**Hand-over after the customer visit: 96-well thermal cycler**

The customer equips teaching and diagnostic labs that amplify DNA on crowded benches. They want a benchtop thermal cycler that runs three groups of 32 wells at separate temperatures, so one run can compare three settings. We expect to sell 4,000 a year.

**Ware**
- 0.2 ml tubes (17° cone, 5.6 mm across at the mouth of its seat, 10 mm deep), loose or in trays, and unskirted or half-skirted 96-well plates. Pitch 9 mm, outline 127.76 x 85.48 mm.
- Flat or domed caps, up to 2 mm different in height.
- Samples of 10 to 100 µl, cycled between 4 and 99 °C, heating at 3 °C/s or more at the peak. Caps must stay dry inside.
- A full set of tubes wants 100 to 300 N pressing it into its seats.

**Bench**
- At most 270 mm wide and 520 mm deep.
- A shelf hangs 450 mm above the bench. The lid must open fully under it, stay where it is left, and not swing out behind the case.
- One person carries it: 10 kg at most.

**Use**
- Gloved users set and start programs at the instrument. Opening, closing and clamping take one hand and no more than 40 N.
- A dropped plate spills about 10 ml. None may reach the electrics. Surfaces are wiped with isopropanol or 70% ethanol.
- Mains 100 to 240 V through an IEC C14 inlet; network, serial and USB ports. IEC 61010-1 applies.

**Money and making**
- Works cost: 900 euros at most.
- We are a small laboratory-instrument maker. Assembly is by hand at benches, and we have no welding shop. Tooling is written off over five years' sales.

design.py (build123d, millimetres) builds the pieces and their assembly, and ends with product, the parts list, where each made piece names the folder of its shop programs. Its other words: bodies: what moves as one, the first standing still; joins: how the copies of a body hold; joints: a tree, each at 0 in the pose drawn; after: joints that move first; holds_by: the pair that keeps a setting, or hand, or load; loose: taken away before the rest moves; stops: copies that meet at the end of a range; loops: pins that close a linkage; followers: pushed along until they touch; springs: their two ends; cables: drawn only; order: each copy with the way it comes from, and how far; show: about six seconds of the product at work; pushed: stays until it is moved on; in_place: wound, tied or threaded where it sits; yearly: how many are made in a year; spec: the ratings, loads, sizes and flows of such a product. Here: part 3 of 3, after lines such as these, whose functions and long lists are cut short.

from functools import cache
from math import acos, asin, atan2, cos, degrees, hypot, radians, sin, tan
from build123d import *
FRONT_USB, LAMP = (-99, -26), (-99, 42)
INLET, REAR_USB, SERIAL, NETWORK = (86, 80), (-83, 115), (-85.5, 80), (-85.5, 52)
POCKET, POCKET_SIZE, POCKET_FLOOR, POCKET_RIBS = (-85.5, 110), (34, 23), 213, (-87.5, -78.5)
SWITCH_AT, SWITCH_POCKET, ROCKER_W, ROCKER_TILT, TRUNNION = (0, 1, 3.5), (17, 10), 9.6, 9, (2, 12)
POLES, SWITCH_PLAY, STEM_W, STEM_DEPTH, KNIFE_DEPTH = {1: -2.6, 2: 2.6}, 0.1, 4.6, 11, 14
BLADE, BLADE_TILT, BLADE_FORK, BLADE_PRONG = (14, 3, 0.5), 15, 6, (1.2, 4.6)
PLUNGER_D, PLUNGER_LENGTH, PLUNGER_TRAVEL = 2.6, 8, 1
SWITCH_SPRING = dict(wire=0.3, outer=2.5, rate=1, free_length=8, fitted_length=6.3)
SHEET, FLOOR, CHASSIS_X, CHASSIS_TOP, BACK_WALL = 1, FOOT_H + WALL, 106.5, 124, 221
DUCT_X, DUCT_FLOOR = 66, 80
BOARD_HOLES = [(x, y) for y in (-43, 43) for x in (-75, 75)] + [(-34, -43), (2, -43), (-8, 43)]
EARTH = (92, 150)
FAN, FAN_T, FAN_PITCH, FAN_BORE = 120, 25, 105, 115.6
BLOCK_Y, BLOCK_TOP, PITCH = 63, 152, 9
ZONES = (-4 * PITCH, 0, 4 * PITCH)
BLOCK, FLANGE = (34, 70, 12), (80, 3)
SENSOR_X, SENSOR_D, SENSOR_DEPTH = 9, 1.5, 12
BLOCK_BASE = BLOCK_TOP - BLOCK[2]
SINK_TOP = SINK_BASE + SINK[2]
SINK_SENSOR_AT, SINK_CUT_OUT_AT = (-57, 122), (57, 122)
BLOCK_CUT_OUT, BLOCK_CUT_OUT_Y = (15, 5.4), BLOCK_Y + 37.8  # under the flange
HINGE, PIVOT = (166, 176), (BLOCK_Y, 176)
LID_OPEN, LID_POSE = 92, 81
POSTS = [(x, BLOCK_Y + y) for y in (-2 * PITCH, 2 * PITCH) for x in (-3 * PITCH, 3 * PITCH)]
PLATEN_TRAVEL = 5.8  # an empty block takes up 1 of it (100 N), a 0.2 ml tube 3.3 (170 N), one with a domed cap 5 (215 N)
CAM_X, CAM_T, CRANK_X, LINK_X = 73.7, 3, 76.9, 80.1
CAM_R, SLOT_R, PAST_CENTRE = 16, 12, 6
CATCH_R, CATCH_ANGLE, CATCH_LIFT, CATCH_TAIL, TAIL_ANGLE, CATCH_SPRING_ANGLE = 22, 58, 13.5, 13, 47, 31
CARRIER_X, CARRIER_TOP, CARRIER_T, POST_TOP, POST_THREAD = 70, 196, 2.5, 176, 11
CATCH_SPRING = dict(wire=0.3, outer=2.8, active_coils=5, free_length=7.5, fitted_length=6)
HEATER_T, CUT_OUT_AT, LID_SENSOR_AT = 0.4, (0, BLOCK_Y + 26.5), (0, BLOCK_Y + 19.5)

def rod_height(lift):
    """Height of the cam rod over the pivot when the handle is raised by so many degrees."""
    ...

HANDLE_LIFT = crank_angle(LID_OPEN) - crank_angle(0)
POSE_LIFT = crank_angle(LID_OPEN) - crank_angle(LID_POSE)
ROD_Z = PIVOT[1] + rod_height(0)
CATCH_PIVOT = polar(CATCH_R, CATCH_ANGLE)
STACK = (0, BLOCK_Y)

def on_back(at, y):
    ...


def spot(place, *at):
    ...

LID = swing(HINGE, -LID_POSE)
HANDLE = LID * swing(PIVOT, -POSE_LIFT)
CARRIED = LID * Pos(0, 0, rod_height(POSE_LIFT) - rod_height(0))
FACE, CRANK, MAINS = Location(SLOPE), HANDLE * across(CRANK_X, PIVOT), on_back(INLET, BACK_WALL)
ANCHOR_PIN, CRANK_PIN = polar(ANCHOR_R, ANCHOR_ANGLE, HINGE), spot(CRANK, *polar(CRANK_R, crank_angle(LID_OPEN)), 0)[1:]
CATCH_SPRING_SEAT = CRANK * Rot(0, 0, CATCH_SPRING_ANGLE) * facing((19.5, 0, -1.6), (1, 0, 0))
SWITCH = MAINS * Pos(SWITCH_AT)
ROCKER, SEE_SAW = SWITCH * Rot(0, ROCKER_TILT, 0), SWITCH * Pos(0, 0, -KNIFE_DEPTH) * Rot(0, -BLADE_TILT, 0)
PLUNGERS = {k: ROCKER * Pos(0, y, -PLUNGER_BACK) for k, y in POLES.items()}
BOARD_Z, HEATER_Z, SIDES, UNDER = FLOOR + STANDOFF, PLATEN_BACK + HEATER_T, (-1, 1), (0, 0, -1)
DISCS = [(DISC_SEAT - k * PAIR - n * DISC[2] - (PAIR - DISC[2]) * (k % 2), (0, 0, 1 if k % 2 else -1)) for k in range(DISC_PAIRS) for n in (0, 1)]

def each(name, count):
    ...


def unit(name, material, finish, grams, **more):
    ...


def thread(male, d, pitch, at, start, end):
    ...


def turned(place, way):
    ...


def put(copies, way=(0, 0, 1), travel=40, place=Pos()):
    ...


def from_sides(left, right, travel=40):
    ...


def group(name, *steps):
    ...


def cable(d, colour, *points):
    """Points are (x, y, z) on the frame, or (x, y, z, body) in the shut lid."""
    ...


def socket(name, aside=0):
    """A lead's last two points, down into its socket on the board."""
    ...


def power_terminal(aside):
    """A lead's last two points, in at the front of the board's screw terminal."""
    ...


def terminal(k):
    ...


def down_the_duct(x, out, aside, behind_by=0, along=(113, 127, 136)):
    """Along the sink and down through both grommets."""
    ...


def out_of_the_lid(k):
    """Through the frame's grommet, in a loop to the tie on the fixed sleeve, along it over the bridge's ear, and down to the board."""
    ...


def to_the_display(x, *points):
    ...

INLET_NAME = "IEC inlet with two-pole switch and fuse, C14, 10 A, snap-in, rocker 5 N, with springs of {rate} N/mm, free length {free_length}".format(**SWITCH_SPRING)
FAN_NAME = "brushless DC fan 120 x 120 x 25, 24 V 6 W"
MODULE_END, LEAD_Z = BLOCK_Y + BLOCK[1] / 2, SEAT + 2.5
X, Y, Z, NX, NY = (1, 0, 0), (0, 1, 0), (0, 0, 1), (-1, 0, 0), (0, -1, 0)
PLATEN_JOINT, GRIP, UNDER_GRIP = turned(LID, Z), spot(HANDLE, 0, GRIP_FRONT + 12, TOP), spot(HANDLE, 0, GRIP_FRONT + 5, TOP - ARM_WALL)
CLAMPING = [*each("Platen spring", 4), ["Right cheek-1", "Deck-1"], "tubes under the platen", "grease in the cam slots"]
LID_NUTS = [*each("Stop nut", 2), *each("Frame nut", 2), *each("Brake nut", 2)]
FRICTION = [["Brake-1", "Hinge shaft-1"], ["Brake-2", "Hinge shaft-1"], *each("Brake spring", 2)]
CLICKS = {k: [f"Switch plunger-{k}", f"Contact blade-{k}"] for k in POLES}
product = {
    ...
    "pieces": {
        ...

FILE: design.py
        "Contact blade": unit(INLET_NAME, "brass, silver plated", "silver", 0.2),
        "Mains plug": unit("detachable mains cord, moulded C13 connector with strain relief, 10 A 250 V", "PVC", "black plastic", 30),
        "Network socket": unit("RJ45 panel socket with lead, snap-in", "PBT", "black plastic", 8),
        "USB socket": unit("USB-A panel socket with lead, snap-in", "steel", "nickel", 5),
        "Serial plug": unit("D-sub DE-9 male with lead", "steel", "nickel", 9, threads=[thread(False, 3, 0.5, (x, 0), -SHEET, -SHEET - 5) for x in (-12.5, 12.5)]),
        "Jack screw": unit("D-sub jack screw, M3 x 6", "brass", "nickel", 1, threads=[thread(True, 3, 0.5, (0, 0), 0, -6)]),
        "Fan frame": unit(FAN_NAME, "PBT-GF30", "black plastic", 110),
        "Fan rotor": unit(FAN_NAME, "PBT-GF30", "black plastic", 50),
        "Peltier module": unit("Peltier module for cycling, 34 x 70 x 4.6 with two 8 mm holes, 24 V 150 W, edge sealed", "ceramic", "white ceramic", 42),
        "Graphite foil": unit("graphite thermal foil 34 x 70 x 0.2, self-adhesive", "graphite", "dark grey", 0.5),
        "Block sensor": unit("Pt1000 temperature probe 1.5 x 11", "stainless steel", "stainless steel", 0.2),
        "Block cut-out": unit("flat thermal cut-out 15 x 5.4 x 2.4, 130 C, 24 V 8 A, opens when hot", "steel", "steel", 0.8),
        "Sink sensor": unit("Pt1000 surface temperature sensor, self-adhesive", "ceramic", "white ceramic", 0.2),
        "Sink cut-out": unit("flat thermal cut-out 15 x 7 x 3.5, 85 C, signal contacts, opens when hot", "steel", "steel", 1.5),
        "Lid sensor": unit("Pt1000 surface temperature sensor, self-adhesive", "ceramic", "white ceramic", 0.2),
        "Lid heater": unit("polyimide foil heater 110 x 69, 24 V 80 W, self-adhesive", "polyimide", "#b86b1d plastic", 8),
        "Cut-out": unit("flat thermal cut-out 130 C 5 A, opens when hot", "steel", "steel", 2),
        "Touch display": unit("8 inch touch display with its computer, 183 x 141 x 7, 5 V 8 W", "glass", "#7f92e6 plastic", 330),
        "Status lamp": unit("blue LED indicator for a 7 x 7 hole, 5 V, snap-in", "PC", "#3050ff plastic", 1),
    },
    "bodies": {
        "frame": ["Chassis-1"],
        "lid": ["Lid frame-1", *each("Bush", 4), *LID_NUTS, *each("Stop screw", 2), "Release screw-1", "Release nut-1", "Lid grommet-1", *each("Brake", 2),
                *each("Brake washer", 2), *each("Brake spring", 2), *each("Brake screw", 2), "Lid bottom-1", *each("Frame screw", 2), *each("Lid cap", 2), "Lid top-1", *each("Lid screw", 4), "Skirt-1"],
        "handle": ["Handle-1", "Left cheek-1", "Right cheek-1", *each("Handle screw", 2), "Cam shaft-1", *each("Cam", 2)],
        "crank": ["Crank-1", "Catch spring-1"],
        "catch": ["Catch-1"],
        "link": ["Link-1"],
        "carrier": ["Carrier-1", "Cam rod-1", *each("Rod clip", 2)],
        "platen": ["Platen-1", "Lid heater-1", *each("Insulation", 2), "Cut-out-1", "Lid sensor-1", *each("Shoulder screw", 4), *each("Platen spring", 4)],
        "rocker": ["Switch rocker-1", *each("Switch spring", 2)],
        **{f"plunger {k}": [f"Switch plunger-{k}"] for k in POLES},
        **{f"blade {k}": [f"Contact blade-{k}"] for k in POLES},
        "rotor": ["Fan rotor-1"],
        "plug": ["Mains plug-1"],
    },
    "joins": [[copy, host, kind] for kind, host, copies in (
        ("press", "Chassis-1", [*each("Foot nut", 4), *each("Grille nut", 2), *each("Bridge nut", 4), *each("Panel nut", 2), *each("Corner nut", 4),
                                *each("Standoff", len(BOARD_HOLES)), "Earth stud-1"]),
        ("snap", "Chassis-1", ["Mains inlet-1", "Network socket-1", "Chassis grommet-1"]),
        ("snap", "Bridge-1", each("Bridge grommet", 3)),
        ("press", "Duct-1", each("Fan nut", 4)),
        ("snap", "Duct-1", each("Duct grommet", 3)),
        *[("glue", f"Sample block-{k}", [f"Block sensor-{k}", f"Block cut-out-{k}", f"Graphite foil-{k + 3}"]) for k in (1, 2, 3)],
        ("glue", "Heat sink-1", [*each("Graphite foil", 3), "Sink sensor-1", "Sink cut-out-1"]),
        ("glue", "Clamp frame-1", ["Gasket-1"]),  # self-adhesive foam
        ("glue", "Deck-1", ["Ledge seal-1"]),
        ("glue", "Bezel-1", ["Display gasket-1"]),
        ("press", "Deck-1", each("Deck cap", 6) + each("Latch plug", 2)),
        ("tie", "Sleeve-1", ["Cable tie-1"]),
        ("snap", "Lid frame-1", ["Lid grommet-1"]),
        ("stake", "Anchor-2", ["Link pin-1"]),
        ("press", "Lid frame-1", [*each("Bush", 4), *LID_NUTS]),
        ("press", "Lid bottom-1", each("Lid cap", 2)),
        ("snap", "Lid bottom-1", ["Skirt-1"]),
        ("glue", "Platen-1", ["Lid heater-1"]),
        ("glue", "Lid heater-1", ["Cut-out-1", "Lid sensor-1"]),
        ("press", "Platen-1", each("Insulation", 2)),
        ("snap", "Bezel-1", ["USB socket-1", "Status lamp-1"]),
        ("snap", "Rear panel-1", ["USB socket-2"])) for copy in copies],
    "joints": [
        {"name": "lid", "type": "hinge", "on": "frame", "moves": "lid", "at": [0, *HINGE], "axis": X, "range": [LID_POSE - LID_OPEN, LID_POSE],
         "holds_by": ["Brake-1", "Hinge shaft-1"]},
        {"name": "crank", "type": "hinge", "on": "lid", "moves": "crank", "at": list(CRANK.position), "axis": X, "range": [POSE_LIFT - HANDLE_LIFT, POSE_LIFT]},
        {"name": "link", "type": "hinge", "on": "frame", "moves": "link", "at": [LINK_X, *ANCHOR_PIN], "axis": X},
        # The catch holds the handle only while it is raised or the lid is open; pushed down, it is held by the cam slots past centre
        {"name": "handle", "type": "hinge", "on": "crank", "moves": "handle", "at": list(CRANK.position), "axis": X, "range": [0, HANDLE_LIFT],
         "after": {"lid": LID_POSE}, "holds_by": ["Catch-1", "Cam-2"]},
        {"name": "catch", "type": "hinge", "on": "crank", "moves": "catch", "at": spot(CRANK, *CATCH_PIVOT, 0), "axis": X, "range": [0, CATCH_LIFT + 2]},
        {"name": "carrier", "type": "slide", "on": "lid", "moves": "carrier", "at": spot(CARRIED, *STACK, ROD_Z), "axis": PLATEN_JOINT,
         "range": [SLOT_R - rod_height(POSE_LIFT), rod_height(HANDLE_LIFT) - rod_height(POSE_LIFT)]},
        {"name": "platen", "type": "slide", "on": "carrier", "moves": "platen", "at": spot(CARRIED, *STACK, POST_TOP), "axis": PLATEN_JOINT, "range": [0, PLATEN_TRAVEL]},
        {"name": "switch", "type": "hinge", "on": "frame", "moves": "rocker", "at": list(SWITCH.position), "axis": Z, "range": [-2 * ROCKER_TILT, 0], "holds_by": CLICKS[1]},
        *[{"name": f"blade {k}", "type": "hinge", "on": "frame", "moves": f"blade {k}", "at": spot(SEE_SAW, 0, y, 0), "axis": Z, "range": [0, 2 * BLADE_TILT]} for k, y in POLES.items()],
        *[{"name": f"plunger {k}", "type": "slide", "on": "rocker", "moves": f"plunger {k}", "at": list(place.position), "axis": turned(ROCKER, Z), "range": [0, PLUNGER_TRAVEL]}
          for k, place in PLUNGERS.items()],
        {"name": "fan", "type": "hinge", "on": "frame", "moves": "rotor", "at": [*STACK, DUCT_FLOOR], "axis": Z},
        {"name": "plug", "type": "slide", "on": "frame", "moves": "plug", "at": list(MAINS.position), "axis": Y, "range": [0, 25], "loose": True},
    ],
    # The shut lid rests on its skirt's lip, which lets a hard push take it 0.8 degrees further
    "stops": [{"joint": "lid", "at": LID_POSE - LID_OPEN, "between": ["Stop screw-1", "Anchor-1"]}, {"joint": "lid", "at": LID_POSE, "between": ["Skirt-1", "Deck-1"]},
              {"joint": "handle", "at": HANDLE_LIFT, "between": ["Cam-1", "Cam rod-1"]},
              {"joint": "platen", "at": 0, "between": ["Shoulder screw-1", "Carrier-1"]}, {"joint": "platen", "at": PLATEN_TRAVEL, "between": ["Platen-1", "Carrier-1"]},
              *[{"joint": "switch", "at": at, "between": ["Switch rocker-1", "Mains inlet-1"]} for at in (-2 * ROCKER_TILT, 0)]],
    "loops": [{"between": ["link", "crank"], "at": [LINK_X, *CRANK_PIN], "axis": X}],
    "followers": [{"joint": "catch", "between": ["Catch-1", "Release screw-1"], "toward": -1}, {"joint": "carrier", "between": ["Cam rod-1", "Cam-1"], "pushed": True},
                  {"joint": "platen", "between": ["Platen-1", "Deck-1"], "toward": -1},
                  *[{"joint": f"blade {k}", "between": [f"Contact blade-{k}", "Switch rocker-1"], "pushed": True} for k in POLES],
                  *[{"joint": f"plunger {k}", "between": pair, "toward": -1} for k, pair in CLICKS.items()]],
    "springs": [{"copy": "Catch spring-1", "from": ["catch", list(CATCH_SPRING_SEAT.position)], "to": ["crank", spot(CATCH_SPRING_SEAT, 0, 0, CATCH_SPRING["fitted_length"])]},
                *[{"copy": copy, "from": ["platen", spot(CARRIED, *at, POST_TOP)], "to": ["carrier", spot(CARRIED, *at, CARRIER_TOP - CARRIER_T)]}
                  for copy, at in zip(each("Platen spring", 4), POSTS)],
                *[{"copy": f"Switch spring-{k}", "from": [f"plunger {k}", list(place.position)], "to": ["rocker", spot(place, 0, 0, SWITCH_SPRING["fitted_length"])]}
                  for k, place in PLUNGERS.items()]],
    "cables": [
        cable(7, "black", spot(MAINS, 0, -17.7, 54), (110, 305, 66), (250, 255, 88), (335, 145, 93), (346, 76, 80), (335, -5, 54), (342, -59, 7), (340, -100, 3.5)),
        *[cable(2.5, colour, spot(MAINS, x, y, -30), spot(MAINS, x, y, -45), (90 - x / 2, 20, 58 + y / 4), *terminal(k)[::-1])
          for colour, x, y, k in (("brown", -7, 2, 6), ("blue", 7, 2, 5), ("yellow", 0, -19.7, 4))],
        cable(2.5, "yellow", spot(MAINS, 0, -19.7, -30), (90, 180, 45), (EARTH[0], EARTH[1] + 20, FLOOR + 5), (EARTH[0], EARTH[1] + 11, FLOOR + SHEET + 1.65)),
        *[cable(4, colour, *terminal(k), (70 + 2.5 * k, 10, 35), (70 + 2.5 * k, 100, 40), *power_terminal(aside)) for colour, k, aside in (("black", 0, -4.8), ("red", 2, 4.8))],
        *[cable(1.6, "red", (x - 15, MODULE_END, LEAD_Z), (x - 13, BLOCK_CUT_OUT_Y, LEAD_Z), (x - BLOCK_CUT_OUT[0] / 2, BLOCK_CUT_OUT_Y, LEAD_Z + 1)) for x in ZONES],
        *[cable(1.6, colour, *[(x + u, y, z) for u, y, z in start], *down_the_duct(x, 5.5 * s, 2.2 * s), (x - 6 + 2 * s, 175, 66), (x - 16 + 2 * s, 160, 58), *socket(f"zone {k + 1}", 2 * s))
          for k, x in enumerate(ZONES) for colour, s, start in (("red", -1, [(-5.5, BLOCK_CUT_OUT_Y + BLOCK_CUT_OUT[1] / 2, LEAD_Z + 1), (-5.5, 107, LEAD_Z)]),
                                                                ("black", 1, [(15, MODULE_END, LEAD_Z), (12, 105, LEAD_Z)]))],
        *[cable(1.4, "white", (x + SENSOR_X, BLOCK_Y + FLANGE[0] / 2, BLOCK_BASE + 1.5), (x + 10, 108, LEAD_Z + 2), *down_the_duct(x, 9, 0, 2), *socket(f"sensor {k + 1}"))
          for k, x in enumerate(ZONES)],
        cable(1.4, "white", (SINK_SENSOR_AT[0], SINK_SENSOR_AT[1] + 2, SINK_TOP + 1), *down_the_duct(ZONES[0], -16, 0, -2, [134]), *socket("sink sensor")),
        *[cable(1.2, "blue", (SINK_CUT_OUT_AT[0] + 2 * s, SINK_CUT_OUT_AT[1] + 3.5, SINK_TOP + 1.5), *down_the_duct(ZONES[2], 16 + s, 0.7 * s, -2, [134]), *socket("sink cut-out", s)) for s in SIDES],
        *[cable(1.5, colour, (FAN / 2, 100 + s, DUCT_FLOOR - 2), (68, 106 + s, 72), *socket("fan", s)) for colour, s in (("red", -1), ("black", 1))],
        cable(1.6, "red", (-10, CUT_OUT_AT[1], HEATER_Z + 2, "platen"), (-12, 90, HEATER_Z + 4.2, "platen"), (-22, 94, HEATER_Z + 4.4, "platen"), *out_of_the_lid(1)),
        cable(1.6, "red", (10, CUT_OUT_AT[1], HEATER_Z + 2, "platen"), (12, BLOCK_Y + 23, HEATER_Z + 2, "platen"), (11, BLOCK_Y + 19, HEATER_Z, "platen")),
        cable(1.6, "black", (-11, BLOCK_Y + 19, HEATER_Z, "platen"), (-12, 83, HEATER_Z + 4.2, "platen"), (-20, 91, HEATER_Z + 4.4, "platen"), *out_of_the_lid(0)),
        cable(1.6, "white", (-5, LID_SENSOR_AT[1], HEATER_Z + 1, "platen"), (-17, 88, HEATER_Z + 6, "platen"), *out_of_the_lid(-1)),
        cable(3, "grey", spot(on_back(SERIAL, BACK_WALL), 0, 0, -13), (-80, 196, 72), (-45, 203, 64), *socket("serial")),
        *[cable(1.2, colour, spot(FACE, LAMP[0] + s, LAMP[1], -9), spot(FACE, LAMP[0] + s, LAMP[1], -25), (s - 82, -20, 100), (s - 76, 110, 74), (s - 10, 190, 68), *socket("lamp", s))
          for colour, s in (("red", -1), ("black", 1))],
        to_the_display(40, *socket("display")[::-1], (72, 170, 70), (78, 0, 75)),
        to_the_display(-20, spot(on_back(REAR_USB, POCKET_FLOOR), 0, 0, -15), (-84, 180, 108), (-84, -20, 90)),
        to_the_display(-35, spot(on_back(NETWORK, BACK_WALL), 0, 0, -20), (-88, 185, 56), (-88, -20, 75)),
        to_the_display(-50, spot(FACE, *FRONT_USB, -16.5), spot(FACE, *FRONT_USB, -30)),
    ],
    "order": [
        put("Chassis-1"), put(each("Foot nut", 4) + each("Grille nut", 2)), put(each("Bridge nut", 4), UNDER, 10), put(each("Panel nut", 2), NY, 10),
        *from_sides("Corner nut-3, Corner nut-4", "Corner nut-1, Corner nut-2", 10),
        *from_sides("Corner screw-1, Corner screw-2, Chassis grommet-1", "Corner screw-3, Corner screw-4"),
        put(each("Standoff", len(BOARD_HOLES)) + ["Earth stud-1"], UNDER), put("Earth tag-1", Z, 15), put("Earth nut-1", Z, 15),
        put("Power supply-1", Z, 120), put(each("Supply screw", 4), UNDER), put("Control board-1", Z, 120), put(each("Board screw", len(BOARD_HOLES))),
        put(["Mains inlet-1", "Switch rocker-1", *each("Switch spring", 2), *CLICKS[1], *CLICKS[2]], Y),
        put("Network socket-1", Y), put("Serial plug-1", NY, 20), put(each("Jack screw", 2), Y),
        group("duct", put("Duct-1"), put(each("Fan nut", 4) + each("Duct grommet", 3))),
        group("clamp", put("Clamp frame-1"), put("Gasket-1", UNDER)),
        group("sink", put("Heat sink-1"), put([*each("Graphite foil", 3), "Sink sensor-1", "Sink cut-out-1"]), put(each("Peltier module", 3)), put(each("Graphite foil", 6)[3:]),
              put(each("Sample block", 3)), *[put(each("Clamp spring", 6 * k + 6)[-6:], UNDER, 50) for k in range(len(DISCS))], put(each("Clamp screw", 6), UNDER, 70),
              put(each("Block sensor", 3) + each("Block cut-out", 3), Y, 20), put("@clamp")),
        group("cooler", put("Bridge-1"), put(each("Bridge grommet", 3)), put("@sink", Z, 80), put("@duct", UNDER, 60), put(each("Sink screw", 4), UNDER, 20)),
        put("@cooler", Z, 120), put(each("Bridge screw", 4)),
        {"put": ["Fan frame-1", "Fan rotor-1"], "path": [[0, 0, -4], [180, 0, 0]]}, put(each("Fan screw", 4), UNDER, 70),
        group("deck", put("Deck-1"), put(each("Latch plug", 2), UNDER, 20), put("Ledge seal-1")),
        put("Block seal-1"), put("@deck", Z, 80), put(each("Deck screw", 6)), put(each("Deck cap", 6)),
        group("platen", put("Platen-1"), put("Lid heater-1", Z, 30, LID), put("Cut-out-1, Lid sensor-1", Z, 30, LID), put(each("Insulation", 2), Z, 30, LID),
              put(each("Platen spring", 4), Z, 30, LID)),
        group("anchor", put("Anchor-2"), put("Link pin-1", X)),
        group("crank", put("Crank-1"), put("Catch-1", NX), put("Catch spring-1", NX)),
        group("lid", put("Lid frame-1"), *from_sides("Stop nut-2", "Stop nut-1", 15), put(each("Frame nut", 2), Z, 15, LID), put(each("Brake nut", 2), UNDER, 15, LID),
              *from_sides("Bush-1, Bush-3, Stop screw-1, Lid grommet-1", "Bush-2, Bush-4, Stop screw-2, Release screw-1"), put("Release nut-1", NX, 15), put(each("Brake", 2), Z, 50, LID),
              put("Hinge shaft-1", X, 230), put(each("Brake washer", 2), Z, 30, LID), put(each("Brake spring", 2), Z, 30, LID), put(each("Brake screw", 2), Z, 50, LID),
              put("Carrier-1", Z, 50, LID), put("Cam rod-1", X, 160), put(each("Rod clip", 2), NY, 15, LID), put("@platen", UNDER, 50, LID), put(each("Shoulder screw", 4), Z, 40, LID),
              put("Cam shaft-1", X, 200), *from_sides("Cam-1", "Cam-2"), *from_sides("Anchor-1", "@anchor", 50), put("@crank", X), put("Link-1", X),
              put("Link clip-1", Z, 15), *from_sides("Sleeve-1", "Sleeve-2"), {"put": ["Cable tie-1"], "in_place": "tied"},
              put("Lid bottom-1", UNDER, 70, LID), put(each("Frame screw", 2), UNDER, 20, LID), put(each("Lid cap", 2), UNDER, 20, LID),
              *from_sides("Left cheek-1", "Right cheek-1"), put("Lid top-1", Z, 40, LID), put(each("Lid screw", 4), UNDER, 60, LID), put("Skirt-1", UNDER, 30, LID),
              {"put": ["Handle-1"], "path": [turned(HANDLE, (0, -8, 0)), turned(HANDLE, (0, 0, 90))]}, *from_sides("Handle screw-1", "Handle screw-2")),
        put("@lid", Z, 80), *from_sides("Hinge washer-1", "Hinge washer-2"), *from_sides("Hinge screw-1", "Hinge screw-2"),
        group("front", put("Top cover-1"), put("Bezel-1", Z, 30, FACE), put("USB socket-1, Status lamp-1", Z, 30, FACE), put("Display gasket-1", UNDER, 60, FACE),
              put("Touch display-1", UNDER, 60, FACE), put("Display bracket-1", UNDER, 60, FACE), put(each("Bezel screw", 4), UNDER, 30, FACE)),

        put("@front", Z, 400), *from_sides("Cover washer-1, Cover washer-3", "Cover washer-2, Cover washer-4"),
        *from_sides("Cover screw-1, Cover screw-3", "Cover screw-2, Cover screw-4"),
        group("rear", put("Rear panel-1"), put("USB socket-2", Y)), put("@rear", Y), put(each("Panel screw", 2), Y),
        put("Base-1", UNDER, 170), put(each("Foot", 4), UNDER), put(each("Foot screw", 4), UNDER), put("Grille-1", UNDER, 60), put(each("Grille screw", 2), UNDER),
        put("Mains plug-1", Y),
    ],
    "show": [{"move": {"lid": LID_POSE}, "seconds": 1.5}, {"move": {"handle": HANDLE_LIFT}, "seconds": 0.8}, {"light": True, "move": {"fan": 1440}, "seconds": 1.5},
             {"move": {"handle": 0}, "seconds": 0.8}, {"move": {"lid": 0}, "seconds": 1.5}],
    "spec": {
        "size": [460, 240, None], "grams": 8300, "volts": 230, "watts": 600, "range_c": [0, 105], "meets": ["water", "ethanol"],
        # Only the user's tubes touch the sample; these pieces meet spills and cleaning fluid
        "wetted": ["Sample block-1", "Block seal-1", "Deck-1", "Latch plug-1"], "hot": {"Lid heater-1": 110, **dict.fromkeys(each("Peltier module", 3), 100)},
        "mates": [["Sample block-2", "tube 0.2 hole"], ["Sample block-2", "pitch 9"], ["Deck-1", "SBS nest"]],
        "acts": [
            {"act": "key press", "joint": "switch", "from": -2 * ROCKER_TILT, "to": 0, "grip": "Switch rocker-1", "at": spot(MAINS, 6, 1, 5), "hold": "Chassis-1",
             "by": [*each("Switch spring", 2), *CLICKS.values()], "curve": [[-18, 5], [-12, 4.5], [-9, 1], [-7, -1.5], [0, -2]], "source": "worked"},
            {"act": "plate in nest", "mate": "half-skirted 96-well PCR plate", "grip": "Sample block-2", "at": [*STACK, BLOCK_TOP], "hold": "Chassis-1", "from": 12, "to": 0,
             "by": ["cones wedging in the wells"], "curve": [[12, 0], [1, 0.3], [0, 2]], "source": "usual values"},
            {"act": "lower lid", "joint": "lid", "from": 0, "to": LID_POSE, "grip": "Handle-1", "at": GRIP, "hold": "Chassis-1",
             "by": [*FRICTION, ["Skirt-1", "Deck-1"]], "curve": [[0, 13], [40, 11], [LID_POSE - 0.5, 9], [LID_POSE, 18]], "source": "worked"},
            {"act": "push handle down", "joint": "handle", "from": 0, "to": HANDLE_LIFT, "grip": "Handle-1", "at": GRIP, "hold": "Chassis-1",
             "by": CLAMPING, "curve": [[0, 1], [9, 3], [10, 19], [24, 21], [48, 13], [HANDLE_LIFT, 11]], "source": "worked"},
            {"act": "lift handle", "joint": "handle", "from": HANDLE_LIFT, "to": 0, "grip": "Handle-1", "at": UNDER_GRIP, "hold": "Chassis-1",
             "by": CLAMPING, "curve": [[HANDLE_LIFT, 14], [48, 12], [24, 3], [10, -2], [9, 2], [0, 2]], "source": "worked"},
            {"act": "raise lid", "joint": "lid", "from": LID_POSE, "to": 0, "grip": "Handle-1", "at": UNDER_GRIP, "hold": "Chassis-1",
             "by": FRICTION, "curve": [[LID_POSE, 25], [40, 22], [0, 15]], "source": "worked"},
            {"act": "tube from hole", "mate": "tube 0.2", "grip": "Sample block-2", "at": [PITCH / 2, BLOCK_Y + PITCH / 2, BLOCK_TOP], "hold": "Chassis-1", "from": 0, "to": 12,
             "by": ["the cone sticking in its well"], "curve": [[0, 0], [0.1, 2], [0.5, 0.1], [12, 0]], "source": "usual values"},
        ],
    },
}
